**Electric towel rail, wall-mounted and hardwired, 120 V**

**Who it is for**
- Homeowners and small hotels refitting a bathroom, who want warm, dry towels without plumbing.
- It hangs on a tiled wall and is left permanently connected.

**Use**
- Holds two bath towels, each folded to 350 mm wide.
- At least three openings, 70 mm high or more, through which a towel can be passed.
- Carries 100 N of wet towels on any one bar, anywhere along it.
- Bars average at least 35 °C in a 22 °C room within 30 minutes.
- Draws no more than 150 W.
- On/off control on the rail itself, clear of the towels, showing when the rail is on.

**Size and look**
- At most 600 mm wide, 1,000 mm high and 120 mm off the wall, everything included.
- At most 6.5 kg, so that one person can hang it.
- Matt black; no screws visible from straight in front.

**Safety and environment**
- Beside a shower: IP55.
- With dry towels left over any of the bars, no surface above 85 °C.
- All exposed metal earthed.

**Installation**
- Connects to a single-gang wall box, 51 x 102 mm, with 6-32 screws 83.3 mm apart, supplying live, neutral and earth.
- Accepts wall holes drilled up to 2 mm out of place.
- Comes off the wall for decorating with one hand tool, leaving the wall fixings in place.

**Business**
- 10,000 a year.
- Factory cost aim: US$80.

## Design

**What the brief amounts to**

The rail weighs 5.8 kg, or 57 N. The worst load is 100 N at one end of a bar. With half the rail's weight, that puts about 130 N on one side. I let a single standoff carry all of it.

**1. Dry heat, because water is too heavy**

A filled frame with one immersion heater spreads heat well. But these tubes hold about 2.8 litres, and 2.8 kg of water would bring the rail to 8.6 kg, against a limit of 6.5. Every weld would also have to hold liquid.

I use a dry heating cable. Ten separate heaters would need 20 electrical joints; one cable through all the bars needs two, which serves the cost aim. It is 5.6 m long and gives 90 W, or 16 W/m.

Bars and uprights expose about 0.64 m², so 90 / 0.64 = 141 W/m². At roughly 9 W/m²K that is 16 K above the room, or 38 °C. A 135 W cable would reach 45 °C, but section 5 rules it out.

**2. Ten bars in pairs, so that towels pass between them**

Flat bars, 40 x 10 mm, lay a broad face against the towel. Round tube of the same girth would be 31 mm thick, deeper than the uprights.

Ten such bars spaced evenly, with 70 mm openings, need 9 x 110 + 40 = 1,030 mm, over the height limit. Nine would fit, but with the same ends the rail would be 987 mm high and have a tenth less warm bar surface. Pairs solve it: 10 mm between the two bars of a pair, three openings of 78 mm and one of 119 mm under the top pair. The rail is 870 mm high.

The uprights stand 444 mm apart. A bar loaded at its middle sees 100 x 444 / 4 = 11.1 N m, or 17 MPa, and sags less than 0.1 mm. Strength does not set its 0.8 mm wall.

**3. A frame that can be threaded after painting**

The frame is stainless 304, because its bores stay largely unpainted in damp air. The uprights are 38 x 25 x 1.2 mm.

Butting the bars against drilled uprights would drag the cable over a small hole at the weld's root. Instead each bar stands 3 mm deep in a slot, so its whole 38.4 x 8.4 mm bore is open. The weld runs round the outside, and the bore's edge is rounded by 0.3 mm.

Both ends of each upright stay open until wiring is done. With welded tops, the top bar would be 828 mm from the only opening. Now the middle bars are the farthest, at 417 mm or less.

**4. The button goes in the foot**

A 16 mm panel switch reaches 33 mm behind its bezel. From the front it does not fit the 22.6 mm deep bore. From the side it leaves under 5 mm for the leads to turn. So it sits in the right foot, clear of the towels, with the button 0.9 mm inside the end. The price is a lamp that faces the floor.

The earth tag on the switch is locked between two nuts, so its contact does not depend on the O-ring or the plastic cap.

**5. Towels trap heat**

A resetting 70 °C limiter and a 110 °C one-shot fuse lie in the top bar, where a towel is most likely to hang. A silicone holder presses them on the front wall, and they can be drawn out through the top of the right upright. A limiter in every bar would sense every case, but adds nine devices and their joints. I keep one, so the cable must be weak enough for the bars that it doesn't sense.

With 135 W, I estimate about 110 °C on lower bars under towels, 25 K over the limit, and about 185 °C in the cable. With 90 W the bars reach 22 + 88 x 90 / 135 = 81 °C, and the cable 22 + 163 x 90 / 135 = 131 °C, against its rating of 200 °C.

**6. Hanging it on imperfect holes**

Three standoffs slide over slotted spools screwed to the wall. The fourth slides over a collar on the box's cover plate, and the supply lead runs through it. Each spool shifts 2 mm on its screw, in whichever direction its slot is turned.

A pointed M5 screw in the top of each standoff runs down a 45° flank and draws the standoff to the wall. Four screws release the rail from its fixings, though its lead stays connected in the wall box. A plain hex key would leave the cover plate to a second tool. So the key packed with the rail has a 2.5 mm hex at one end and, at the other, a screwdriver blade for the box screws.

Standoffs welded to the uprights would make the frame 105 mm deep in the paint line; without them it is 28 mm. They would also cover the place where the lead's bushing snaps in. So each is held by one M4 screw over a pad that stops it turning. The set screw is 70 mm from the upright: 130 x 70 = 9.1 N m. Except at the lower right, the standoff's edge is 12.5 mm from the M4 screw, which then pulls 730 N, or 83 MPa. As a beam, the upright sees about 10 MPa; its thin back wall round the pad needs a load test.

**7. Spray out, air free to move**

Closed welds, silicone seals on the caps, an O-ring, a sealing washer and the lead's bushing keep spray out. A 0.8 mm breather through the switch cap lets air move as the frame warms, and stops the 1 mm test wire.

Foam gaskets, pressed to 1 mm, seal the cover plate to the wall and the wiring standoff to the plate; caulk there would have to be cut to take the rail down. The plate is 119 mm high, which leaves 8.5 mm for the gasket all round the box. At 104 mm it would overlap the box by only 1 mm at top and bottom. The wiring standoff's other end stays on the rail, so it is bedded in sealant. Five screws pass through the plate inside its gasket, straight into the box, so they have sealant under their heads. Turning a box screw breaks it loose.

**Making 10,000 a year**

- Uprights: stock tube, sawn, slotted, and drilled in a jig.
- Bars: stock tube, sawn to 450 mm. Stock sections need no tooling of their own, which serves the cost aim.
- Pads, end plates, strap and cover plate: stamped from strip. The pads are then drilled and tapped. The 7 mm high lead end plate is drilled too, as only 1.25 mm of metal remains beside its hole.
- Caps: injection moulded in PBT-GF30 V0, with draft and a side core for the screw hole. Three of the four are alike.
- Cap seals and sensor holder: pressed silicone.
- Gaskets: die-cut from self-adhesive silicone foam, 2 mm thick.
- Standoffs: sawn square tube, tapped.
- Spools: turned from 303, which cuts freely. The collar is 304 because it is welded.
- Frame: TIG welded, dressed, then powder coated to 80 µm. Threads, seal seats and earth points stay bare. So do the uprights under the cap screws' heads: on paint, these screws would have no earth, as their threads hold in plastic.
- Bought: cable, switch, limiter, fuse, splices, bushings, lugs, plugs, fasteners and the two-ended key, which the model leaves out.

**Order of assembly**

1. Weld the pads to the uprights, then the bars between them. Weld the end plates into the standoffs and the collar into its strap.
2. Dress and coat.
3. Thread the cable from the middle bars outward, through the open tops and feet.
4. Draw the sensor holder into the top bar.
5. Fit bushing, lead and earth screw. Clamp the switch and its earth tag in the switch cap, then crimp the splices outside the tubes and tuck them in.
6. Push in and screw the four caps. Test resistance, insulation and earth.
7. Screw on the standoffs, the wiring one bedded in sealant. Screw the collar's strap and the earth lug to the cover plate, with sealant under the three screws' heads, and stretch the small gasket onto the collar.
8. On site, fix the spools, and stick the large gasket to the wall round the box. Pass the lead through the collar, connect it and fix the plate, with sealant under the box screws' heads. Slide the rail on and tighten four screws.

**Check against the brief**

- Size: met. 870 mm high (limit 1,000), 105 mm off the wall (120), 535 mm wide over the cover plate (600).
- Mass: met, 5.8 kg against 6.5.
- Towels and openings: met, 444 mm between uprights for a 350 mm towel, with the second towel on another bar; three openings of 78 mm and one of 119 mm, where three of 70 mm are asked.
- 100 N on a bar: to be tested. Bars and uprights are lightly stressed as beams, but the uprights' back walls round the pads and the wall plugs need a load test. The lower right standoff hangs from the wall box, which must be firmly fixed, by a plate that bears on foam.
- Power: met, 90 W and 0.2 W for the lamp, of the 150 W allowed.
- 35 °C in 30 minutes: to be tested; 38 °C is estimated once settled, only 3 K above the need.
- 85 °C under towels: to be tested. When only lower bars are covered, I estimate 22 + 88 x 90 / 135 = 81 °C there, which leaves 4 K. With the top bar covered: to be tested.
- IP55: to be tested, also at the gaskets on uneven tiles, at the heads of the cover plate's five screws and at the set screw's thread in the wiring standoff.
- Control: on the rail and clear of towels, met. Whether the lamp's glow is noticed is to be tested.
- Earthing: frame, plate and switch bezel each have an earth wire. To be tested at the standoffs, which rely on their M4 screws, and at the cap screws, whose heads sit on bare metal but whose threads hold in plastic: only the plastic holds that contact closed.
- Wall box: fits, and the plate overlaps it by 8.5 mm all round.
- Holes 2 mm out: the spools' slots take them up. To be tested under load where a hole is too low, as only the wall screw's grip then keeps the spool from sliding down.
- Removal: met with the packed key. Its hex end frees the standoffs, and its blade the cover plate, so that the lead can be disconnected. There is no caulk to cut. The plate goes back once the lead is out, with fresh sealant under the box screws' heads.
- No screws seen from in front: met. The outermost screw head ends 16.8 mm from the upright's middle, and the upright hides 19 mm. Matt black: met in all that shows from in front. The switch's bezel, which faces the floor, is bright steel; the switch must be ordered with a black one to match.
- Cost: not costed, so US$80 isn't shown. Before release the parts need quotes and the threading must be timed, also to show that 10,000 a year can be made. Stock tube, one cable, one limiter and three like caps serve it; threading the cable by hand works against it.

design.py (build123d, millimetres) builds the pieces and their assembly, and ends with product, the parts list, where each made piece names the folder of its shop programs. Its other words: bodies: what moves as one, the first standing still; joins: how the copies of a body hold; joints: a tree, each at 0 in the pose drawn; cables: drawn only; order: each copy with the way it comes from, and how far; show: about six seconds of the product at work; stands: false if it is held, hung or bolted down; mounted: what a wall, door or bench holds; in_place: wound, tied or threaded where it sits; carries: the load of its use; yearly: how many are made in a year; spec: the ratings, loads, sizes and flows of such a product.

FILE: design.py
"""Electric towel rail: ten flat bars, dry heating cable, hardwired to 120 V."""
from itertools import accumulate

from build123d import *


# Frame: x = 0 is its middle, y = 0 its front, z = 0 its feet
HEIGHT, WIDTH, DEPTH = 870, 520, 105
UPRIGHT_W, UPRIGHT_D, UPRIGHT_R = 38, 25, 2.5
UPRIGHT_WALL = 1.2
BAR_H, BAR_D, BAR_R = 40, 10, 1.5
BAR_WALL = 0.8
BAR_SETBACK = 5
LOWEST_BAR, PAIR_PITCH, GROUP_PITCH, TOP_PITCH = 66, 50, 118, 159
BAR_IN, BAR_PLAY = 3, 0.15  # each bar stands in a slot of the upright, so that its whole bore is open; play a side
BAR_END_R = 0.3  # the bore's edge, over which the heater runs

UPRIGHT_X = (WIDTH - UPRIGHT_W) / 2
BORE_W, BORE_D, BORE_R = UPRIGHT_W - 2 * UPRIGHT_WALL, UPRIGHT_D - 2 * UPRIGHT_WALL, UPRIGHT_R - UPRIGHT_WALL
BAR_L = WIDTH - 2 * UPRIGHT_W + 2 * BAR_IN
BAR_Y = BAR_SETBACK + BAR_D / 2
BAR_Z = list(accumulate([LOWEST_BAR, *[PAIR_PITCH, GROUP_PITCH] * 3, PAIR_PITCH, TOP_PITCH, PAIR_PITCH]))
SLOT_D, SLOT_H, SLOT_R = BAR_D + 2 * BAR_PLAY, BAR_H + 2 * BAR_PLAY, BAR_R + BAR_PLAY
SLOT_Y = BAR_Y - UPRIGHT_D / 2

# End caps: all four ends stay open until the rail is wired. Heights from a cap's outer face
CAP_FLANGE, CAP_SHOULDER, CAP_H, CAP_EDGE_R = 1, 9, 11.5, 0.4  # the flange is flush with the tube's sides
CAP_FLOOR, CAP_WALL, CAP_PLAY, DRAFT = 2.5, 1.5, 0.4, 0.7
CAP_SCREW, CAP_SCREW_L, CAP_SCREW_X, CAP_SCREW_Z = 2.9, 9.5, 13, 5.5  # from the back, on the wet side of the seal
CAP_PILOT, CAP_PILOT_L, CAP_BOSS = 2.3, 9.3, 5.5
GASKET_ROOM, GASKET_SQUEEZE, GASKET_LEAD, LAND_R = 1.5, 0.3, 1, 0.5  # silicone ring between the cap's land and the tube
STRETCH = 0.1  # a side, of silicone on what it grips
SWITCH_RECESS, RECESS_D = 4, 19  # keeps the button inside the foot
BREATHER_D, BREATHER_X = 0.8, -13  # lets the frame's air out as it warms, and any condensate with it; shut to a 1 mm wire

LAND_W, LAND_D = BORE_W - 2 * GASKET_ROOM, BORE_D - 2 * GASKET_ROOM
TUBE_FROM, TUBE_TO = CAP_FLANGE, HEIGHT - CAP_FLANGE

# Wall fixing
STANDOFF, STANDOFF_R = 25, 2
STANDOFF_WALL = 2
MOUNT_PITCH = 689
PLAY = 0.2  # a side, round the pads and end plates
PAD_T, PAD_R = 3.42, 1.7  # pads and end plates
PAD_SCREW, PAD_SCREW_L = 4, 8  # M4 in the pad; its tip ends within the upright's wall
NOTCH_W, NOTCH_D = 9, 3.5  # room for the welds at a pad's sides
LEAD_PAD_H = 7  # narrow pad below the lead
SET_SCREW, SET_SCREW_L, SET_POINT = 5, 6, 2  # ISO 4027 M5 x 6
SET_BACK, SET_PROUD = 10, 0.5  # from the standoff's wall end, and above its top
SPOOL_D, SPOOL_L, SPOOL_RIM, WAIST_D, SPOOL_LEAD = 19, 16, 3, 15, 1.5  # spools and collar
SPOOL_BORE, SPOOL_SEAT, SPOOL_SHIFT = 12.5, 3, 2  # a slot, turned toward the error, lets a spool shift each way on its screw
COLLAR_BORE, SPIGOT_D, EDGE = 11, 14, 0.5  # its spigot stands in the strap
GROMMET_BORE, GROMMET_D, GROMMET_FLANGE, GROMMET_LIP = 9, 13, 1.5, 0.4  # nylon, and loose on the lead
ANCHOR_D, ANCHOR_L, ANCHOR_BORE, WALL_SCREW_L = 6, 30, 3, 38
CLEAR = {2.9: 3.2, 3: 3.4, 4: 4.5}  # clearance holes by screw size

STANDOFF_L = DEPTH - UPRIGHT_D
STANDOFF_BORE = STANDOFF - 2 * STANDOFF_WALL
PAD = STANDOFF_BORE - 2 * PLAY
SPOOL_DROP = (STANDOFF_BORE - SPOOL_D) / 2  # the set screws press spools and collar onto the standoffs' lower walls
SET_TIP_R = STANDOFF / 2 + SPOOL_DROP + SET_PROUD - SET_SCREW_L  # from the spool's axis
LEAD_SCREW_Z = (LEAD_PAD_H - PAD) / 2
LOW_MOUNT = LOWEST_BAR + PAIR_PITCH / 2
HIGH_MOUNT = LOW_MOUNT + MOUNT_PITCH
PLAIN_MOUNTS = [(-UPRIGHT_X, LOW_MOUNT), (-UPRIGHT_X, HIGH_MOUNT), (UPRIGHT_X, HIGH_MOUNT)]

# Cover plate: the collar stands midway between the box screws, and the spools are laid out from there
PLATE_W, PLATE_H, PLATE_T, PLATE_R = 68, 119, 1.9, 2
BOX_W, BOX_H = 51, 102
FOAM_T = 1  # gaskets behind the cover plate and the wiring standoff, as pressed
BOX_PITCH, BOX_HOLE, BOX_SINK = 83.3, 4, 6.5
COLLAR_HOLE = SPOOL_D + 0.5
STRAP_PITCH = 42
STRAP_L, STRAP_W, STRAP_HOLE = 54, 22, SPIGOT_D + 0.2
PLATE_EARTH = (14, 27)
PLATE_Z = LOW_MOUNT - SPOOL_DROP
WIRING_STANDOFF_L = STANDOFF_L - PLATE_T - 2 * FOAM_T
WIRING_SET_BACK = SET_BACK - FOAM_T  # its gasket keeps it that much off the plate

# Electrics
HEATER_D, HEATER_BEND, HEATER_OUT = 4, 12, 3  # it bends only beyond a bar's end
COLD_JOINT_D, COLD_JOINT_L = 5.5, 14  # moulded on by the heater's maker, between it and its cold leads
SPLICE_D, SPLICE_L, WIRE_D, STUB = 6, 20, 1.8, 3
LEAD_D = 6.8  # silicone cord, three cores of 18 AWG
FOLD, FOLD_PITCH = 32, 8  # its cores and the plate's earth tail lie folded in the wall box, over 150 long for the installer
BUSH_HOLE, BUSH_HEAD, BUSH_FLATS, BUSH_HEAD_T, BUSH_TAIL = 12, 15, 13.2, 6.4, 9.6
EARTH_X, EARTH_Z, EARTH_SEAL_T = 10, 24, 1  # earth screw in the right upright's back
TAB_RING, TAB_T, TAB_W, TAB_OUT, TAB_H = 19.5, 0.5, 4.8, 13, 10  # earth tag, locked metal to metal between two nuts on the switch
WASHER_T, RING_T, RING_BARREL, RING_SLEEVE = 0.6, 0.75, 3.3, 10
SWITCH_D, SWITCH_HOLE, BEZEL_D, BEZEL_H, BUTTON_D, TRAVEL = 16, 16.2, 18, 2, 12, 2.5  # 16 mm panel switch
SWITCH_THREAD, SWITCH_L, SWITCH_LEAD_R, LAMP_D, LAMP_H, NUT_H = 15, 33, 4, 14.4, 0.8, 3  # its back is potted round three leads
SEAL_CORD, SEAL_GAP = 1, 0.8  # O-ring under the bezel
LIMITER, FUSE, PIN_PITCH = (7.5, 3.7, 20), (6.6, 2.7, 8.5), 2.6  # sleeved bodies, potted round insulated leads
SENSOR_IN, SENSOR_UP, SENSOR_PITCH = 130, 6, 11  # in the top bar, under the towels and above the heater
HOLDER_L, HOLDER_H, HOLDER_CLEAR, HOLDER_EYE = 30, 22, 0.5, 3  # short enough to pass down the upright
HOLDER_RIB_R, HOLDER_SQUEEZE = 1.5, 0.4

LEAD_Z = LOW_MOUNT - PAD / 2 + LEAD_PAD_H + PLAY + BUSH_FLATS / 2  # the lead pad keeps the bushing from turning
HEATER_Z = [z - BAR_H / 2 + BAR_WALL + HEATER_D / 2 for z in BAR_Z]
HEATER_END = BAR_L / 2 + HEATER_OUT
HOLDER_BACK = BAR_D - 2 * BAR_WALL + HOLDER_SQUEEZE - HOLDER_RIB_R
SWITCH_Z = SWITCH_RECESS - SEAL_GAP
TAB_Z = CAP_H + NUT_H

# Holes in the uprights' backs: x, z and diameter
BOTH_BACK = [(CAP_SCREW_X, CAP_SCREW_Z, CLEAR[CAP_SCREW]), (-CAP_SCREW_X, HEIGHT - CAP_SCREW_Z, CLEAR[CAP_SCREW]),
             (0, HIGH_MOUNT, CLEAR[PAD_SCREW])]
LEFT_BACK = [*BOTH_BACK, (0, LOW_MOUNT, CLEAR[PAD_SCREW])]
RIGHT_BACK = [*BOTH_BACK, (0, LOW_MOUNT + LEAD_SCREW_Z, CLEAR[PAD_SCREW]), (EARTH_X, EARTH_Z, CLEAR[4]), (0, LEAD_Z, BUSH_HOLE)]

PAN_HEAD = {2.9: (5.5, 2.4), 3: (5.6, 2.4), 4: (8, 3.1), 4.2: (8, 3.5)}  # across, high
SOCKET_HEAD = (7, 4, 3)  # M4: across, high, key
HEX_NUT = {3: (5.5, 2.4), 4: (7, 3.2)}  # across flats, high
LOCK_NUT = (7, 5)  # M4
RING = {3: (5.7, 5), 4: (8, 7)}  # across, from the stud to the sleeve

ON_BASE = (Align.CENTER, Align.CENTER, Align.MIN)
HANGING = (Align.CENTER, Align.CENTER, Align.MAX)
CAP_PILOT_AT = Pos(CAP_SCREW_X, BORE_D / 2, CAP_SCREW_Z) * Rot(90, 0, 0)


def tube(plane, w, h, wall, r, length):
    with BuildPart(mode=Mode.PRIVATE) as stock:
        with BuildSketch(plane):
            RectangleRounded(w, h, r)
            offset(amount=-wall, mode=Mode.SUBTRACT)
        extrude(amount=length)
    return stock.part


def upright_tube(inward, back):
    """Slots in the wall that faces the bars (inward: +1 or -1 along x); screw and lead holes in the back."""
    with BuildPart() as upright:
        add(tube(Plane.XY.offset(TUBE_FROM), UPRIGHT_W, UPRIGHT_D, UPRIGHT_WALL, UPRIGHT_R, TUBE_TO - TUBE_FROM))
        with BuildSketch(Plane.YZ):
            with Locations([(SLOT_Y, z) for z in BAR_Z]):
                RectangleRounded(SLOT_D, SLOT_H, SLOT_R)
        extrude(amount=inward * UPRIGHT_W, mode=Mode.SUBTRACT)
        with BuildSketch(Plane.XZ):
            for x, z, d in back:
                with Locations((x, z)):
                    Circle(d / 2)
        extrude(amount=-UPRIGHT_D, mode=Mode.SUBTRACT)
    return upright.part


def make_left_upright():
    return upright_tube(1, LEFT_BACK)


def make_right_upright():
    return upright_tube(-1, RIGHT_BACK)


def make_bar():
    with BuildPart() as bar:
        add(tube(Plane.YZ.offset(-BAR_L / 2), BAR_D, BAR_H, BAR_WALL, BAR_R, BAR_L))
        fillet([edge for end in bar.faces().filter_by(Axis.X) for edge in end.inner_wires()[0].edges()], BAR_END_R)
    return bar.part


def flat(w, h, r, t, hole=0):
    """Flat rectangle with round corners, and a hole in its middle."""
    with BuildPart(mode=Mode.PRIVATE) as plate:
        with BuildSketch():
            RectangleRounded(w, h, r)
        extrude(amount=t)
        if hole:
            Hole(hole / 2)
    return plate.part


def cap_body(hub=0):
    """A flange that stops on the tube's end, a shoulder that is screwed to its back wall, and a land for the seal."""
    with BuildPart(mode=Mode.PRIVATE) as cap:
        add(flat(UPRIGHT_W, UPRIGHT_D, UPRIGHT_R, CAP_FLANGE))
        fillet(cap.edges().group_by(Axis.Z)[0], CAP_EDGE_R)
        with BuildSketch(Plane.XY.offset(CAP_FLANGE)):
            with Locations((0, CAP_PLAY / 2)):
                RectangleRounded(BORE_W - CAP_PLAY, BORE_D - CAP_PLAY, BORE_R)
        extrude(amount=CAP_SHOULDER - CAP_FLANGE, taper=DRAFT)
        with BuildSketch(Plane.XY.offset(CAP_SHOULDER)):
            RectangleRounded(LAND_W, LAND_D, LAND_R)
        extrude(amount=CAP_H - CAP_SHOULDER)
        with BuildSketch(Plane.XY.offset(CAP_H)) as hollow:
            Rectangle(LAND_W - 2 * CAP_WALL, LAND_D - 2 * CAP_WALL)
            with Locations((CAP_SCREW_X, BORE_D / 2 - CAP_PILOT_L - CAP_WALL)):  # screw boss
                Rectangle(CAP_BOSS, BORE_D, align=(Align.CENTER, Align.MIN), mode=Mode.SUBTRACT)
            if hub:
                Circle(hub / 2, mode=Mode.SUBTRACT)
            fillet(hollow.vertices(), CAP_WALL / 2)
        extrude(amount=CAP_FLOOR - CAP_H, mode=Mode.SUBTRACT)
        draft([face for face in cap.faces(Select.LAST) if CAP_FLOOR + 1 < face.center().Z < CAP_H - 1], Plane.XY.offset(CAP_H), DRAFT)
        fillet(cap.edges().filter_by_position(Axis.Z, CAP_FLOOR - 0.01, CAP_FLOOR + 0.01), CAP_WALL / 3)
        with Locations(CAP_PILOT_AT):
            Cylinder(CAP_PILOT / 2, CAP_PILOT_L, align=ON_BASE, mode=Mode.SUBTRACT)
    return cap.part


def make_end_cap():
    return cap_body()


def make_switch_cap():
    """The switch's nut bears on the inner end, clear of all walls, where a spanner turns it before the cap goes in."""
    with BuildPart() as cap:
        add(cap_body(hub=RECESS_D + 2 * CAP_WALL))
        with BuildSketch():
            Circle(RECESS_D / 2)
        extrude(amount=SWITCH_RECESS, taper=DRAFT, mode=Mode.SUBTRACT)
        with Locations((0, 0, SWITCH_RECESS)):
            Cone(SWITCH_HOLE / 2, SWITCH_HOLE / 2 + 0.1, CAP_H - SWITCH_RECESS, align=ON_BASE, mode=Mode.SUBTRACT)
        with Locations((BREATHER_X, 0)):
            Hole(BREATHER_D / 2)
    return cap.part


def make_cap_seal():
    """At its free size; its corners follow the tube's."""
    with BuildPart() as seal:
        add(flat(BORE_W + 2 * GASKET_SQUEEZE, BORE_D + 2 * GASKET_SQUEEZE, BORE_R + GASKET_SQUEEZE, CAP_H - CAP_SHOULDER))
        chamfer(seal.edges().group_by(Axis.Z)[-1], GASKET_LEAD)
        add(flat(LAND_W - 2 * STRETCH, LAND_D - 2 * STRETCH, LAND_R, CAP_H), mode=Mode.SUBTRACT)
    return seal.part


def make_sensor_holder():
    """Silicone sled, at its free size: its ribs bear on the bar's back wall and press limiter and fuse on the front one, at z = 0."""
    with BuildPart() as rib:
        Cylinder(HOLDER_RIB_R, HOLDER_L - STUB, rotation=(0, 90, 0))
        chamfer(rib.edges().filter_by(GeomType.CIRCLE), 2 * HOLDER_SQUEEZE)
    with BuildPart() as holder:
        with Locations((HOLDER_L / 2 - STUB, 0, HOLDER_CLEAR)):
            add(flat(HOLDER_L, HOLDER_H, HOLDER_EYE, HOLDER_BACK - HOLDER_CLEAR))
        with Locations((HOLDER_L / 2 - STUB, 0, HOLDER_BACK)), GridLocations(0, SENSOR_PITCH, 1, 2):
            add(rib.part)
        for (w, t, length), side in ((LIMITER, 1), (FUSE, -1)):
            with BuildSketch():
                with Locations((0, side * SENSOR_PITCH / 2)):
                    Rectangle(length, w - 2 * STRETCH, align=(Align.MIN, Align.CENTER))
                    Rectangle(STUB, PIN_PITCH + WIRE_D, align=(Align.MAX, Align.CENTER))  # way out for the leads
            extrude(amount=t, mode=Mode.SUBTRACT)
        with Locations((HOLDER_L - STUB - HOLDER_EYE - HOLDER_CLEAR, 0)):  # for the draw wire
            Hole(HOLDER_EYE / 2)
    return holder.part


def make_pad():
    with BuildPart() as pad:
        with BuildSketch() as outline:
            Rectangle(PAD, PAD)
            with GridLocations(PAD, 0, 2, 1):
                Rectangle(2 * NOTCH_D, NOTCH_W, mode=Mode.SUBTRACT)
            fillet(outline.vertices(), PAD_R)
        extrude(amount=PAD_T)
        Hole(PAD_SCREW / 2)
    return pad.part


def make_lead_pad():
    return flat(PAD, LEAD_PAD_H, PAD_R, PAD_T, hole=PAD_SCREW)


def make_end_plate():
    return flat(PAD, PAD, PAD_R, PAD_T, hole=CLEAR[PAD_SCREW])


def make_lead_end_plate():
    return flat(PAD, LEAD_PAD_H, PAD_R, PAD_T, hole=CLEAR[PAD_SCREW])


def standoff_tube(length, set_back=SET_BACK):
    """Square tube from the upright toward the wall, tapped on top for the set screw."""
    with BuildPart() as standoff:
        add(tube(Plane.ZX, STANDOFF, STANDOFF, STANDOFF_WALL, STANDOFF_R, length))
        with Locations((0, length - set_back, 0)):
            Cylinder(SET_SCREW / 2, STANDOFF, align=ON_BASE, mode=Mode.SUBTRACT)
    return standoff.part


def make_standoff():
    return standoff_tube(STANDOFF_L)


def make_wiring_standoff():
    return standoff_tube(WIRING_STANDOFF_L, WIRING_SET_BACK)


def waisted_outline():
    """(r, z) of spool and collar, from the rim at the wall to the free end; the set screw bears on the outer flank."""
    rim, waist = SPOOL_D / 2, WAIST_D / 2
    flank = SET_BACK + SET_SCREW / 2 - SET_POINT - (SET_TIP_R - waist)
    return [(rim, SPOOL_RIM), (waist, SPOOL_RIM + rim - waist), (waist, flank), (rim, flank + rim - waist),
            (rim, SPOOL_L - SPOOL_LEAD), (rim - SPOOL_LEAD, SPOOL_L)]


def turned(outline):
    with BuildPart(mode=Mode.PRIVATE) as blank:
        with BuildSketch(Plane.XZ):
            Polygon(*outline, align=None)
        revolve(axis=Axis.Z)
    return blank.part


def make_spool():
    with BuildPart() as spool:
        add(turned([(0, 0), (SPOOL_D / 2, 0), *waisted_outline(), (0, SPOOL_L)]))
        with Locations((0, 0, SPOOL_L)):
            Hole(SPOOL_BORE / 2, SPOOL_L - SPOOL_SEAT)
        with BuildSketch():
            SlotCenterToCenter(2 * SPOOL_SHIFT, CLEAR[4], rotation=90)
        extrude(amount=SPOOL_SEAT, mode=Mode.SUBTRACT)
    return spool.part


def make_collar():
    with BuildPart() as collar:
        spigot = [(0, -2 * PLATE_T), (SPIGOT_D / 2, -2 * PLATE_T), (SPIGOT_D / 2, -PLATE_T), (SPOOL_D / 2, -PLATE_T)]
        add(turned([*spigot, *waisted_outline(), (0, SPOOL_L)]))
        with Locations((0, 0, SPOOL_L)):
            CounterSinkHole(COLLAR_BORE / 2, COLLAR_BORE / 2 + EDGE, counter_sink_angle=90)
    return collar.part


def make_collar_strap():
    with BuildPart() as strap:
        with BuildSketch():
            SlotOverall(STRAP_L, STRAP_W, rotation=90)
        extrude(amount=PLATE_T)
        Hole(STRAP_HOLE / 2)
        with GridLocations(0, STRAP_PITCH, 1, 2):
            Hole(CLEAR[4] / 2)
    return strap.part


def make_cover_plate():
    with BuildPart() as plate:
        add(flat(PLATE_W, PLATE_H, PLATE_R, PLATE_T, hole=COLLAR_HOLE))
        with GridLocations(0, STRAP_PITCH, 1, 2):
            Hole(CLEAR[4] / 2)
        with Locations(PLATE_EARTH):
            Hole(CLEAR[3] / 2)
        with Locations((0, 0, PLATE_T)), GridLocations(0, BOX_PITCH, 1, 2):
            CounterSinkHole(BOX_HOLE / 2, BOX_SINK / 2, counter_sink_angle=90)
    return plate.part


def make_plate_gasket():
    """Lies on the wall, all round the box."""
    with BuildPart() as gasket:
        add(flat(PLATE_W, PLATE_H, PLATE_R, FOAM_T))
        add(flat(BOX_W, BOX_H, PLATE_R, FOAM_T), mode=Mode.SUBTRACT)
    return gasket.part


def make_standoff_gasket():
    """Follows the standoff's outline; its hole grips the collar, which stands lower."""
    with BuildPart() as gasket:
        add(flat(STANDOFF, STANDOFF, STANDOFF_R, FOAM_T))
        with Locations((0, -SPOOL_DROP)):
            Hole(SPOOL_D / 2 - STRETCH)
    return gasket.part


# Bought parts


def make_pan_screw(d, length, point=0.5):
    across, high = PAN_HEAD[d]
    with BuildPart() as screw:
        Cylinder(across / 2, high, align=ON_BASE)
        fillet(screw.edges().sort_by(Axis.Z)[-1], 0.6 * high)
        Cylinder(d / 2, length, align=HANGING)
        chamfer(screw.edges().sort_by(Axis.Z)[0], point)
        with Locations((0, 0, high)):  # cross recess
            Box(d, d / 5, high / 2, align=HANGING, mode=Mode.SUBTRACT)
            Box(d / 5, d, high / 2, align=HANGING, mode=Mode.SUBTRACT)
    return screw.part


def make_socket_screw(d, length):
    across, high, key = SOCKET_HEAD
    with BuildPart() as screw:
        Cylinder(across / 2, high, align=ON_BASE)
        Cylinder(d / 2, length, align=HANGING)
        chamfer(screw.edges().sort_by(Axis.Z)[0], 0.5)
        with BuildSketch(Plane.XY.offset(high)):
            RegularPolygon(key / 2, 6, major_radius=False)
        extrude(amount=-high / 2, mode=Mode.SUBTRACT)
    return screw.part


def make_set_screw():
    with BuildPart() as screw:
        Cylinder(SET_SCREW / 2, SET_SCREW_L, align=HANGING)
        chamfer(screw.edges().sort_by(Axis.Z)[0], SET_POINT)
        with BuildSketch():
            RegularPolygon(SET_SCREW / 4, 6, major_radius=False)
        extrude(amount=-2, mode=Mode.SUBTRACT)
    return screw.part


def make_nut(d, flats, high):
    with BuildPart() as nut:
        with BuildSketch():
            RegularPolygon(flats / 2, 6, major_radius=False)
        extrude(amount=high)
        Hole(d / 2)
    return nut.part

def make_toothed_washer(d):
    with BuildPart() as washer:
        Cylinder(d, WASHER_T, align=ON_BASE)
        Hole(d / 2 + 0.1)
        with PolarLocations(d, 8):
            Box(d / 2, d / 4, WASHER_T, align=ON_BASE, mode=Mode.SUBTRACT)
    return washer.part


def make_ring_terminal(d):
    across, neck = RING[d]
    with BuildPart() as terminal:
        with BuildSketch():
            Circle(across / 2)
            Rectangle(RING_BARREL, neck + 1, align=(Align.CENTER, Align.MIN))
        extrude(amount=RING_T)
        Hole(d / 2 + 0.1)
        with BuildSketch(Plane.XZ.offset(-neck)):
            with Locations((0, RING_BARREL / 2)):
                Circle(RING_BARREL / 2 + 0.5)
                Circle(WIRE_D / 2, mode=Mode.SUBTRACT)
        extrude(amount=-RING_SLEEVE)
    return terminal.part


def make_anchor():
    with BuildPart() as anchor:
        Cylinder(ANCHOR_D / 2, ANCHOR_L, align=HANGING)
        chamfer(anchor.edges().sort_by(Axis.Z)[0], 1)
        Hole(ANCHOR_BORE / 2)
    return anchor.part


def make_bushing():
    with BuildPart() as bushing:
        with BuildSketch():
            Circle(BUSH_HEAD / 2)
            Rectangle(BUSH_HEAD, BUSH_FLATS, mode=Mode.INTERSECT)
        extrude(amount=BUSH_HEAD_T)
        Cylinder(BUSH_HOLE / 2 - 0.1, UPRIGHT_WALL + 0.1, align=HANGING)
        with Locations((0, 0, -BUSH_TAIL)):  # snaps behind the wall
            Cone(BUSH_HOLE / 2 - 0.9, BUSH_HOLE / 2 + 0.5, BUSH_TAIL - UPRIGHT_WALL - 0.1, align=ON_BASE)
        Hole(LEAD_D / 2)
        Box(BUSH_HEAD, 1, BUSH_TAIL, align=HANGING, mode=Mode.SUBTRACT)  # split between the halves
    return bushing.part

def make_collar_grommet():
    length = SPOOL_L + 2 * PLATE_T
    with BuildPart() as grommet:
        Cylinder(GROMMET_D / 2, GROMMET_FLANGE, align=HANGING)
        Cylinder(COLLAR_BORE / 2 - 0.1, length, align=ON_BASE)
        with Locations((0, 0, length - EDGE)):  # snaps into the collar's chamfer
            Cone(COLLAR_BORE / 2 - 0.1, COLLAR_BORE / 2 + GROMMET_LIP, EDGE, align=ON_BASE)
        with Locations((0, 0, length)):
            Cone(COLLAR_BORE / 2 + GROMMET_LIP, COLLAR_BORE / 2 - GROMMET_LIP, 2 * GROMMET_FLANGE, align=ON_BASE)
            with PolarLocations(0, 2, angular_range=180):  # slits between its four fingers
                Box(GROMMET_D, 1.5, length, mode=Mode.SUBTRACT)
        Hole(GROMMET_BORE / 2)
    return grommet.part


def make_earth_seal():
    with BuildPart() as seal:
        Cylinder(7 / 2, EARTH_SEAL_T, align=ON_BASE)
        Hole(4 / 2)
    return seal.part


def make_earth_tab():
    with BuildPart() as tab:
        with BuildSketch():
            Circle(TAB_RING / 2)
            Rectangle(TAB_OUT, TAB_W, align=(Align.MIN, Align.CENTER))
        extrude(amount=TAB_T)
        Hole(SWITCH_HOLE / 2)
        with Locations((TAB_OUT, 0)):
            Box(TAB_T, TAB_W, TAB_H, align=ON_BASE)
    return tab.part


def make_heating_cable():
    """From the lower right to the upper right, it lies along each bar's floor and climbs the uprights in turn."""
    corners = [(side * (-1) ** k * (HEATER_END + HEATER_BEND), z) for k, z in enumerate(HEATER_Z) for side in (1, -1)]
    low, high = (HEATER_END, HEATER_Z[0]), (HEATER_END, HEATER_Z[-1])
    with BuildPart() as cable:
        with BuildLine(Plane.XZ) as run:
            FilletPolyline(low, *corners[1:-1], high, radius=HEATER_BEND)
        with BuildSketch(Plane.YZ.offset(HEATER_END)):
            with Locations((0, HEATER_Z[0])):
                Circle(HEATER_D / 2)
        sweep(path=run.wire())
        with BuildSketch(Plane.YZ.offset(HEATER_END)):
            with Locations((0, HEATER_Z[0]), (0, HEATER_Z[-1])):
                Circle(COLD_JOINT_D / 2)
        extrude(amount=COLD_JOINT_L)
    return cable.part


def make_splice():
    with BuildPart() as splice:
        Cylinder(SPLICE_D / 2, SPLICE_L)
        Hole(WIRE_D / 2)
    return splice.part


def make_sensor(size):
    """Sleeved limiter or fuse, with the roots of its two insulated leads below."""
    with BuildPart() as sensor:
        Box(*size, align=ON_BASE)
        fillet(sensor.edges().filter_by(Axis.Z), 0.8)
        with GridLocations(PIN_PITCH, 0, 2, 1):
            Cylinder(WIRE_D / 2, STUB, align=HANGING)
    return sensor.part


def make_switch_body():
    with BuildPart() as body:
        Cylinder(BEZEL_D / 2, BEZEL_H, align=ON_BASE)
        chamfer(body.edges().sort_by(Axis.Z)[-1], 0.8)
        Cylinder(SWITCH_D / 2, SWITCH_THREAD, align=HANGING)
        Cylinder(SWITCH_D / 2 - 1, SWITCH_L, align=HANGING)
        with Locations((0, 0, -SWITCH_L)), PolarLocations(SWITCH_LEAD_R, 3, start_angle=-90, angular_range=270):
            Cylinder(WIRE_D / 2, STUB, align=HANGING)  # roots of the insulated leads: neutral of the lamp, switched live, live
        with Locations((0, 0, BEZEL_H)):
            Cylinder(BUTTON_D / 2 + 0.1, 2 * TRAVEL, align=HANGING, mode=Mode.SUBTRACT)
        add(make_switch_led_ring(), mode=Mode.SUBTRACT)
    return body.part


def make_switch_button():
    with BuildPart() as button:
        with Locations((0, 0, BEZEL_H - TRAVEL)):
            Cylinder(BUTTON_D / 2, TRAVEL + 0.3, align=ON_BASE)
        fillet(button.edges().sort_by(Axis.Z)[-1], 0.25)
    return button.part


def make_switch_led_ring():
    with BuildPart(mode=Mode.PRIVATE) as lamp:
        with Locations((0, 0, BEZEL_H)):
            Cylinder(LAMP_D / 2, LAMP_H, align=HANGING)
        with Locations((0, 0, BEZEL_H - LAMP_H)):  # flange under the bezel's lip
            Cylinder(SWITCH_D / 2, LAMP_H, align=HANGING)
        Hole(BUTTON_D / 2 + 0.1)
    return lamp.part


def make_switch_seal():
    with BuildPart() as seal:
        Torus((SWITCH_D + SEAL_CORD) / 2, SEAL_CORD / 2)
    return seal.part


def to_room(x, y, z):
    """A place whose own z points into the room, and whose own y points up."""
    return Pos(x, y, z) * Rot(90, 0, 0)


def to_wall(x, y, z):
    """A place whose own z points to the wall, and whose own y points up."""
    return Pos(x, y, z) * Rot(90, 180, 0)


PLATE_BACK = DEPTH - FOAM_T
PLATE_Y = PLATE_BACK - PLATE_T
MIDDLE_Y = UPRIGHT_D / 2
SET_SCREWS = [*[(x, DEPTH - SET_BACK, z) for x, z in PLAIN_MOUNTS], (UPRIGHT_X, PLATE_Y - SET_BACK, LOW_MOUNT)]
FRAME_EARTH_AT = (UPRIGHT_X + EARTH_X, UPRIGHT_D - UPRIGHT_WALL, EARTH_Z)
PLATE_EARTH_AT = (UPRIGHT_X + PLATE_EARTH[0], PLATE_BACK, PLATE_Z + PLATE_EARTH[1])
HOLDER_AT = (BAR_L / 2 - SENSOR_IN, BAR_SETBACK + BAR_WALL, BAR_Z[-1] + SENSOR_UP)
LIMITER_AT, FUSE_AT = ((HOLDER_AT[0], HOLDER_AT[1] + size[1] / 2, HOLDER_AT[2] + side * SENSOR_PITCH / 2) for size, side in ((LIMITER, 1), (FUSE, -1)))
# In the right upright: live, switched live and neutral above the switch; fuse to limiter, and limiter to heater, beside the top bar
SPLICES = [*[(UPRIGHT_X + x, y, LOWEST_BAR + 6) for x, y in ((6, 5), (13, 5), (13, 12))], *[(UPRIGHT_X + x, 19, BAR_Z[-1] - 9) for x in (0, 10)]]

if __name__ == "__main__":
    left, right = (Pos(x, MIDDLE_Y, 0) for x in (-UPRIGHT_X, UPRIGHT_X))
    on_top = Pos(0, 0, HEIGHT) * Rot(0, 180, 0)
    ends = [left * on_top, right * on_top, left, right]
    switch = right * Pos(0, 0, SWITCH_Z) * Rot(180, 0, 0)
    into_bar = Rot(0, -90, 0)
    lead_screw = to_wall(UPRIGHT_X, UPRIGHT_D, LOW_MOUNT + LEAD_SCREW_Z)
    pads = [to_wall(x, UPRIGHT_D, z) for x, z in PLAIN_MOUNTS]
    spools = [to_room(x, DEPTH, z - SPOOL_DROP) for x, z in PLAIN_MOUNTS]
    plate = to_room(UPRIGHT_X, PLATE_BACK, PLATE_Z)
    earth_screw = to_wall(UPRIGHT_X + EARTH_X, UPRIGHT_D, EARTH_Z)
    frame_earth, plate_earth = to_room(*FRAME_EARTH_AT), to_wall(*PLATE_EARTH_AT)
    bar, pad, end_plate, standoff, spool = make_bar(), make_pad(), make_end_plate(), make_standoff(), make_spool()
    end_cap, cap_seal, set_screw, splice = make_end_cap(), make_cap_seal(), make_set_screw(), make_splice()

    assembly = Compound(children=[
        left * make_left_upright(),  # Left upright-1
        right * make_right_upright(),  # Right upright-1
        *[Pos(0, BAR_Y, z) * bar for z in BAR_Z],  # Bar
        *[end * end_cap for end in ends[:3]],  # End cap
        right * make_switch_cap(),  # Switch cap-1
        *[end * Pos(0, 0, CAP_SHOULDER) * cap_seal for end in ends],  # Cap seal
        *[end * to_wall(CAP_SCREW_X, MIDDLE_Y, CAP_SCREW_Z) * make_pan_screw(CAP_SCREW, CAP_SCREW_L, point=1.1) for end in ends],  # Cap screw
        *[at * pad for at in pads],  # Pad
        lead_screw * make_lead_pad(),  # Lead pad-1
        *[Pos(x, UPRIGHT_D, z) * standoff for x, z in PLAIN_MOUNTS],  # Standoff
        Pos(UPRIGHT_X, UPRIGHT_D, LOW_MOUNT) * make_wiring_standoff(),  # Wiring standoff-1
        *[at * Pos(0, 0, PAD_T) * end_plate for at in pads],  # End plate
        lead_screw * Pos(0, 0, PAD_T) * make_lead_end_plate(),  # Lead end plate-1
        *[at * Pos(0, 0, 2 * PAD_T) * make_socket_screw(PAD_SCREW, PAD_SCREW_L) for at in (*pads, lead_screw)],  # Standoff screw
        *[Pos(x, y, z + STANDOFF / 2 + SET_PROUD) * set_screw for x, y, z in SET_SCREWS],  # Set screw
        *[at * spool for at in spools],  # Spool
        *[at * Pos(0, 0, SPOOL_SEAT) * make_pan_screw(4.2, WALL_SCREW_L, point=1.7) for at in spools],  # Wall screw
        *[at * make_anchor() for at in spools],  # Wall anchor
        plate * make_cover_plate(),  # Cover plate-1
        plate * Pos(0, 0, -FOAM_T) * make_plate_gasket(),  # Plate gasket-1
        plate * Pos(0, SPOOL_DROP, PLATE_T) * make_standoff_gasket(),  # Standoff gasket-1
        plate * Pos(0, 0, PLATE_T) * make_collar(),  # Collar-1
        plate * Pos(0, 0, -PLATE_T) * make_collar_strap(),  # Collar strap-1
        plate * Pos(0, 0, -PLATE_T) * make_collar_grommet(),  # Collar grommet-1
        *[plate * Pos(0, side * STRAP_PITCH / 2, PLATE_T) * make_pan_screw(4, 10) for side in (1, -1)],  # Strap screw
        *[to_wall(UPRIGHT_X, PLATE_BACK + PLATE_T, PLATE_Z + side * STRAP_PITCH / 2) * make_nut(4, *LOCK_NUT) for side in (1, -1)],  # Strap nut
        plate * Pos(*PLATE_EARTH, PLATE_T) * make_pan_screw(3, 8),  # Plate earth screw-1
        plate_earth * make_toothed_washer(3),  # Plate earth washer-1
        plate_earth * Pos(0, 0, WASHER_T) * Rot(0, 0, 180) * make_ring_terminal(3),  # Plate earth terminal-1
        plate_earth * Pos(0, 0, WASHER_T + RING_T) * make_nut(3, *HEX_NUT[3]),  # Plate earth nut-1
        earth_screw * make_earth_seal(),  # Frame earth seal-1
        earth_screw * Pos(0, 0, EARTH_SEAL_T) * make_pan_screw(4, 8),  # Frame earth screw-1
        frame_earth * make_toothed_washer(4),  # Frame earth washer-1
        frame_earth * Pos(0, 0, WASHER_T) * make_ring_terminal(4),  # Frame earth terminal-1
        frame_earth * Pos(0, 0, WASHER_T + RING_T) * make_nut(4, *HEX_NUT[4]),  # Frame earth nut-1
        right * Pos(0, 0, TAB_Z) * make_earth_tab(),  # Earth tab-1
        to_wall(UPRIGHT_X, UPRIGHT_D, LEAD_Z) * make_bushing(),  # Strain relief bushing-1
        Pos(0, BAR_Y, 0) * make_heating_cable(),  # Heating cable-1
        *[Pos(at) * splice for at in SPLICES],  # Splice
        to_wall(*HOLDER_AT) * make_sensor_holder(),  # Sensor holder-1
        Pos(LIMITER_AT) * into_bar * make_sensor(LIMITER),  # Temperature limiter-1
        Pos(FUSE_AT) * into_bar * make_sensor(FUSE),  # Thermal fuse-1
        switch * make_switch_body(),  # Switch body-1
        switch * make_switch_button(),  # Switch button-1
        switch * make_switch_led_ring(),  # Switch LED ring-1
        switch * Pos(0, 0, -SEAL_GAP / 2) * make_switch_seal(),  # Switch seal-1
        *[right * Pos(0, 0, z) * make_nut(SWITCH_D, BEZEL_D, NUT_H) for z in (CAP_H, TAB_Z + TAB_T)],  # Switch nut
    ])

# Wiring: live, switch, fuse, limiter, heater, neutral; the lamp lies between switched live and neutral.
# Switch, fuse, limiter and heater come with 18 AWG silicone leads that reach 100 beyond the upright's open ends,
# where the splices are crimped and shrunk; that slack, tucked in behind the caps, is left out
UP, DOWN, FORWARD, BACK, LEFT, RIGHT = [0, 0, 1], [0, 0, -1], [0, -1, 0], [0, 1, 0], [-1, 0, 0], [1, 0, 0]
LAMP, SWITCHED, COMMON = ((UPRIGHT_X + i * SWITCH_LEAD_R, MIDDLE_Y + j * SWITCH_LEAD_R, SWITCH_Z + SWITCH_L + STUB) for i, j in ((0, 1), (1, 0), (0, -1)))
LIVE_SPLICE, SWITCHED_SPLICE, NEUTRAL_SPLICE, SENSOR_SPLICE, HEATER_SPLICE = SPLICES
LEAD_IN, LEAD_OUT = (UPRIGHT_X, UPRIGHT_D - BUSH_TAIL, LEAD_Z), (UPRIGHT_X, DEPTH + 10, PLATE_Z)
HEATER_LOW, HEATER_HIGH = ((HEATER_END + COLD_JOINT_L, BAR_Y, HEATER_Z[k]) for k in (0, -1))
FRAME_LUG = (UPRIGHT_X + EARTH_X, FRAME_EARTH_AT[1] - WASHER_T - RING_BARREL / 2, EARTH_Z + RING[4][1] + RING_SLEEVE)


def near(point, x=0, y=0, z=0):
    return [point[0] + x, point[1] + y, point[2] + z]


def sensor_lead(sensor, side):
    """From the upper (1) or lower (-1) lead of limiter or fuse, along the top bar to its mouth."""
    root = near(sensor, x=STUB, z=side * PIN_PITCH / 2)
    return (root, RIGHT), ([HEATER_END, BAR_Y, root[2]], RIGHT)


def into(splice, way):
    return (near(splice, z=-way[2] * SPLICE_L / 2), way), (splice, way)


def folded(x, end_x):
    """Down, up and down again in the wall box."""
    turns = ((x, 1, -FOLD, DOWN), (x, 2, -FOLD, UP), (x, 2, FOLD, UP), (x, 3, FOLD, DOWN), (end_x, 3, 0, DOWN))
    return [(near(LEAD_OUT, across, layer * FOLD_PITCH, z), way) for across, layer, z, way in turns]


def wire(colour, *stations, d=WIRE_D):
    return {"d": d, "finish": f"{colour} rubber", "through": [["frame", at, way] for at, way in stations]}


WIRES = [
    wire("white", (LEAD_OUT, FORWARD), (near(LEAD_OUT, y=-30), FORWARD), (near(LEAD_IN, y=20), FORWARD), (LEAD_IN, FORWARD), d=LEAD_D),
    *[wire(colour, (near(LEAD_OUT, x=2 * k), BACK), *folded(6 * k, 6 * k)) for k, colour in ((-1, "black"), (0, "white"), (1, "green"))],
    wire("black", (near(LEAD_IN, x=-1), FORWARD), *into(LIVE_SPLICE, DOWN)),
    wire("white", (near(LEAD_IN, 1, 0, 1), FORWARD), (near(LEAD_IN, 6, -4), RIGHT), *into(NEUTRAL_SPLICE, DOWN)),
    wire("green", (near(LEAD_IN, 1, 0, -1), FORWARD), (near(LEAD_IN, 4, -2, -10), DOWN), (FRAME_LUG, DOWN)),
    wire("green", ((UPRIGHT_X + TAB_OUT, MIDDLE_Y, TAB_Z + TAB_H), UP), (near(FRAME_LUG, 4, -6), UP), (FRAME_LUG, DOWN)),
    wire("black", (COMMON, UP), (near(HEATER_LOW, 2, -6), UP), *into(LIVE_SPLICE, UP)),
    wire("red", (SWITCHED, UP), *into(SWITCHED_SPLICE, UP)),
    wire("white", (LAMP, UP), *into(NEUTRAL_SPLICE, UP)),
    wire("white", (HEATER_LOW, RIGHT), *into(NEUTRAL_SPLICE, UP)),
    wire("red", *sensor_lead(FUSE_AT, -1), ((*SWITCHED_SPLICE[:2], HEATER_Z[-1] - SPLICE_L), DOWN), *into(SWITCHED_SPLICE, DOWN)),
    wire("red", *sensor_lead(FUSE_AT, 1), (near(SENSOR_SPLICE, -4, -3, 16), RIGHT), *into(SENSOR_SPLICE, DOWN)),
    wire("red", *sensor_lead(LIMITER_AT, -1), *into(SENSOR_SPLICE, DOWN)),
    wire("red", *sensor_lead(LIMITER_AT, 1), *into(HEATER_SPLICE, DOWN)),
    wire("red", (HEATER_HIGH, RIGHT), (near(HEATER_SPLICE, -1, -5, -16), BACK), *into(HEATER_SPLICE, UP)),
    wire("green", (near(PLATE_EARTH_AT, y=WASHER_T + RING_BARREL / 2, z=-RING[3][1] - RING_SLEEVE), DOWN), *folded(9, 6)),
]

STEEL = "stainless steel 304"
BRIGHT = "stainless steel"
CAP_PLASTIC = "PBT-GF30 V0"


def copies(name, count):
    return [f"{name}-{k}" for k in range(1, count + 1)]


def made(folder, finish="matte black paint", material=STEEL, **more):
    return {"folder": folder, "material": material, "finish": finish, **more}


def stainless(name, **more):
    return {"bought": name, "material": STEEL, "finish": BRIGHT, **more}


def thread(d, pitch, start, end, male=False):
    return [{"male": male, "d": d, "pitch": pitch, "from": start, "to": end}]


def set_screw_thread(length, set_back=SET_BACK):
    return thread(SET_SCREW, 0.8, [0, length - set_back, STANDOFF / 2], [0, length - set_back, STANDOFF_BORE / 2])


def put(names, way=None, travel=20):
    step = {"put": [names] if isinstance(names, str) else names}
    return {**step, "from": way, "travel": travel} if way else step


SWITCH = "panel push button 16 mm, latching, flush, IP67, potted with three 18 AWG leads, LED ring 120 V 0.2 W, contacts 3 A"
BARS = copies("Bar", len(BAR_Z))
CAPS = [*copies("End cap", 3), "Switch cap-1"]
MOUNTS = range(1, len(PLAIN_MOUNTS) + 1)

product = {
    "name": "Electric towel rail, ten flat bars",
    "yearly": 10000,
    "pieces": {
        "Left upright": made("left_upright"),
        "Right upright": made("right_upright"),
        "Bar": made("bar"),
        "End cap": made("end_cap", "matte black plastic", CAP_PLASTIC),
        "Switch cap": made("switch_cap", "matte black plastic", CAP_PLASTIC),
        "Cap seal": made("cap_seal", "black rubber", "silicone"),
        "Sensor holder": made("sensor_holder", "red rubber", "silicone"),
        "Pad": made("pad", threads=thread(PAD_SCREW, 0.7, [0, 0, PAD_T], [0, 0, 0])),
        "Lead pad": made("lead_pad", threads=thread(PAD_SCREW, 0.7, [0, 0, PAD_T], [0, 0, 0])),
        "Standoff": made("standoff", threads=set_screw_thread(STANDOFF_L)),
        "Wiring standoff": made("wiring_standoff", threads=set_screw_thread(WIRING_STANDOFF_L, WIRING_SET_BACK)),
        "End plate": made("end_plate"),
        "Lead end plate": made("lead_end_plate"),
        "Spool": made("spool", BRIGHT, "stainless steel 303"),
        "Cover plate": made("cover_plate"),
        "Plate gasket": made("plate_gasket", "black rubber", "silicone"),
        "Standoff gasket": made("standoff_gasket", "black rubber", "silicone"),
        "Collar": made("collar", BRIGHT),
        "Collar strap": made("collar_strap", BRIGHT),
        "Cap screw": stainless(f"TAPPING {CAP_SCREW}x{CAP_SCREW_L}"),
        "Standoff screw": stainless(f"ISO4762 M{PAD_SCREW}x{PAD_SCREW_L}"),  # with a patch that locks and seals the thread
        "Strap screw": stainless("ISO7045 M4x10"),
        "Strap nut": stainless("ISO10511 M4"),
        "Set screw": stainless("cone point set screw ISO 4027 M5 x 6, A2", grams=0.6,
                               threads=thread(SET_SCREW, 0.8, [0, 0, 0], [0, 0, SET_POINT - SET_SCREW_L], male=True)),
        "Wall screw": stainless(f"TAPPING 4.2x{WALL_SCREW_L}"),
        "Wall anchor": {"bought": "wall plug 6 x 30, nylon", "material": "PA6", "finish": "white plastic", "grams": 0.7},
        "Plate earth screw": stainless("ISO7045 M3x8"),
        "Plate earth washer": stainless("toothed lock washer DIN 6797 A M3, A2", grams=0.08),
        "Plate earth terminal": {"bought": "insulated ring lug M3, 18 AWG", "material": "copper, tinned", "finish": "tin", "grams": 0.5},
        "Plate earth nut": stainless("ISO4032 M3"),
        "Frame earth screw": stainless("ISO7045 M4x8"),
        "Frame earth seal": stainless("bonded sealing washer M4, 7 x 1, A2 with EPDM lip", grams=0.17),
        "Frame earth washer": stainless("toothed lock washer DIN 6797 A M4, A2", grams=0.14),
        "Frame earth terminal": {"bought": "insulated ring lug M4, two wires 18 AWG", "material": "copper, tinned", "finish": "tin", "grams": 0.6},
        "Frame earth nut": stainless("ISO4032 M4"),
        "Earth tab": {"bought": "earth tag ring 16 mm with a 4.8 push-on tab", "material": "brass, tinned", "finish": "tin", "grams": 0.7},
        "Strain relief bushing": {"bought": "snap-in strain relief bushing, round hole 12, cord 6.8", "material": "pa6", "finish": "black plastic", "grams": 1.4},

        "Collar grommet": {"bought": "snap-in sleeve bushing, hole 11, bore 9, length 20", "material": "pa6", "finish": "black plastic", "grams": 0.8},
        "Heating cable": {"bought": "heating cable 120 V 90 W, 5.6 m, 4 mm, double silicone jacket for 200 C in glass braid, with moulded-on cold leads",
                          "material": "silicone", "finish": "red rubber", "grams": 135},
        "Splice": {"bought": "crimp butt splice in sealing PTFE heat-shrink", "material": "PTFE", "finish": "black plastic", "grams": 1},
        "Temperature limiter": {"bought": "sleeved bimetal thermostat 70 C, opens when hot, 5 A 250 V, with insulated leads",
                                "material": "PBT-GF30", "finish": "white plastic", "grams": 2},
        "Thermal fuse": {"bought": "sleeved thermal fuse 110 C, 2 A 250 V, with insulated leads", "material": "bakelite", "finish": "black plastic", "grams": 1},
        "Switch body": stainless(SWITCH, grams=13.7, threads=thread(SWITCH_D, 1, [0, 0, 0], [0, 0, -SWITCH_THREAD], male=True)),
        "Switch button": stainless(SWITCH, grams=2.3),
        "Switch LED ring": {"bought": SWITCH, "material": "PC", "finish": "clear blue", "grams": 0.1},
        "Switch nut": {"bought": SWITCH, "material": "nickel brass", "finish": "nickel", "grams": 2.4,
                       "threads": thread(SWITCH_D, 1, [0, 0, 0], [0, 0, NUT_H])},
        "Switch seal": {"bought": "ORING 16x1", "material": "silicone", "finish": "black rubber"},  # comes with the switch
    },
    "bodies": {"frame": [], "button": ["Switch button-1"]},
    "joins": [
        *[[bar, f"{side} upright-1", "weld"] for bar in BARS for side in ("Left", "Right")],  # TIG, all round, 3 from the bar's end
        ["Pad-1", "Left upright-1", "weld"], ["Pad-2", "Left upright-1", "weld"], ["Pad-3", "Right upright-1", "weld"],  # TIG, in the notches
        ["Lead pad-1", "Right upright-1", "weld"],  # TIG, along its upper edge on both sides of the bushing
        *[[f"End plate-{k}", f"Standoff-{k}", "weld"] for k in MOUNTS],  # TIG, flush in the gap, set back on a pad as the gauge
        ["Lead end plate-1", "Wiring standoff-1", "weld"], ["Collar-1", "Collar strap-1", "weld"],
        *[[f"Cap seal-{k}", cap, "press"] for k, cap in enumerate(CAPS, 1)],  # stretched on
        ["Strain relief bushing-1", "Right upright-1", "snap"],  # its split is filled with sealant
        ["Collar grommet-1", "Collar-1", "snap"],
        ["Standoff gasket-1", "Collar-1", "press"],  # stretched on
        *[["Heating cable-1", bar, "rests"] for bar in BARS],  # on the bars' floors, and captive by its turns
        ["Temperature limiter-1", "Sensor holder-1", "press"], ["Thermal fuse-1", "Sensor holder-1", "press"],
    ],

    "joints": [{"name": "push", "type": "slide", "on": "frame", "moves": "button", "at": [UPRIGHT_X, MIDDLE_Y, SWITCH_Z - BEZEL_H],
                "axis": UP, "range": [0, TRAVEL]}],  # latches and springs back inside the switch
    "cables": WIRES,
    "order": [
        {"group": "left side", "steps": [put("Left upright-1"), put(copies("Pad", 2), BACK)]},
        {"group": "right side", "steps": [put("Right upright-1"), put(["Pad-3", "Lead pad-1"], BACK)]},
        *[{"group": f"standoff {k}", "steps": [put(f"Standoff-{k}"), put(f"End plate-{k}", FORWARD)]} for k in MOUNTS],
        {"group": "wiring standoff", "steps": [put("Wiring standoff-1"), put("Lead end plate-1", FORWARD)]},
        *[{"group": f"cap {k}", "steps": [put(f"End cap-{k}"), put(f"Cap seal-{k}", way)]} for k, way in enumerate((DOWN, DOWN, UP), 1)],
        {"group": "switch", "steps": [
            put("Switch cap-1"), put("Cap seal-4", UP), put("Switch seal-1", DOWN),
            put(["Switch body-1", "Switch button-1", "Switch LED ring-1"], DOWN, 45),
            *[put(name, UP, 35) for name in ("Switch nut-1", "Earth tab-1", "Switch nut-2")]]},
        {"group": "sensors", "steps": [put("Sensor holder-1"), put(["Temperature limiter-1", "Thermal fuse-1"], FORWARD)]},
        {"group": "rail", "steps": [
            put("@left side"), put(BARS, RIGHT), put("@right side", RIGHT),
            # One bar at a time, from the middle outward: the upper half through the open tops, the lower half through the open feet.
            # A slit guide tube in each upright, set by a depth stop, has its bent nose in the bar's mouth and covers the edge. They
            # lead a draw wire in, across and out, and it pulls the cable's free end after it: two bends a pull, 480 deep at most
            {"put": ["Heating cable-1"], "in_place": "threaded"},
            # Lowered to the top bar's mouth and drawn in by a loop of the draw wire; its leads pull it out again
            {"put": ["@sensors"], "path": [[SENSOR_IN + HOLDER_L - STUB + 1, 0, 0], [0, 0, 60]]},
            put(["Strain relief bushing-1", "Frame earth seal-1"], BACK), put("Frame earth screw-1", BACK),
            *[{"put": [f"Frame earth {part}-1"], "path": [[0, -8, 0], [0, 0, -50]]} for part in ("washer", "terminal", "nut")],
            put(copies("Splice", len(SPLICES))[:3], DOWN, 90), put(copies("Splice", len(SPLICES))[3:], UP, 70),
            put("@cap 1", UP), put("@cap 2", UP), put("@cap 3", DOWN), put("@switch", DOWN, 45), put(copies("Cap screw", len(CAPS)), BACK),
            *[put(f"@standoff {k}", BACK) for k in MOUNTS], put("@wiring standoff", BACK),
            put(copies("Standoff screw", len(SET_SCREWS)), BACK, STANDOFF_L + 10)]},
        {"group": "wall plate", "steps": [
            put("Collar strap-1"), put("Collar-1", FORWARD), put("Cover plate-1", FORWARD, 30), put("Collar grommet-1", BACK, 30),
            put([*copies("Strap screw", 2), "Plate earth screw-1"], FORWARD), put(copies("Strap nut", 2), BACK),
            *[put(f"Plate earth {part}-1", BACK) for part in ("washer", "terminal", "nut")],
            put("Standoff gasket-1", FORWARD, 25)]},
        # On site, with the rail propped beside the box, its lead is passed through the collar and connected before the plate
        # is screwed on; the spare lead slides back into the box as the rail goes onto the spools
        put("Plate gasket-1"), put("@wall plate", FORWARD, 30), put(copies("Wall anchor", len(MOUNTS)), FORWARD, 40),
        put(copies("Spool", len(MOUNTS)), FORWARD), put(copies("Wall screw", len(MOUNTS)), FORWARD, 50),
        put("@rail", FORWARD, 40), put(copies("Set screw", len(SET_SCREWS)), UP, 12),
    ],
    "show": [{"move": {"push": TRAVEL}, "seconds": 1}, {"light": True, "seconds": 3},
             {"move": {"push": 0}, "seconds": 1}, {"light": False, "seconds": 1}],  # a second push lets the button out
    "carries": [{"on": [BARS[-1]], "newtons": 100}],
    "stands": False,
    # the wall also holds the anchors; the plate's gasket is stuck to it, and the installer's two box screws hold the plate
    "mounted": ["Plate gasket-1", "Cover plate-1", *copies("Spool", len(MOUNTS)), *copies("Wall screw", len(MOUNTS))],
    # IP55 is the frame's; gaskets seal the cover plate and the wiring standoff, and sealant the heads of the plate's screws
    "spec": {"size": [None, None, HEIGHT], "grams": 5800, "volts": 120, "watts": 90, "ip": 55, "hot": {"Heating cable-1": 130},
             "mates": [["Cover plate-1", f"holes {BOX_PITCH}"]]},
}
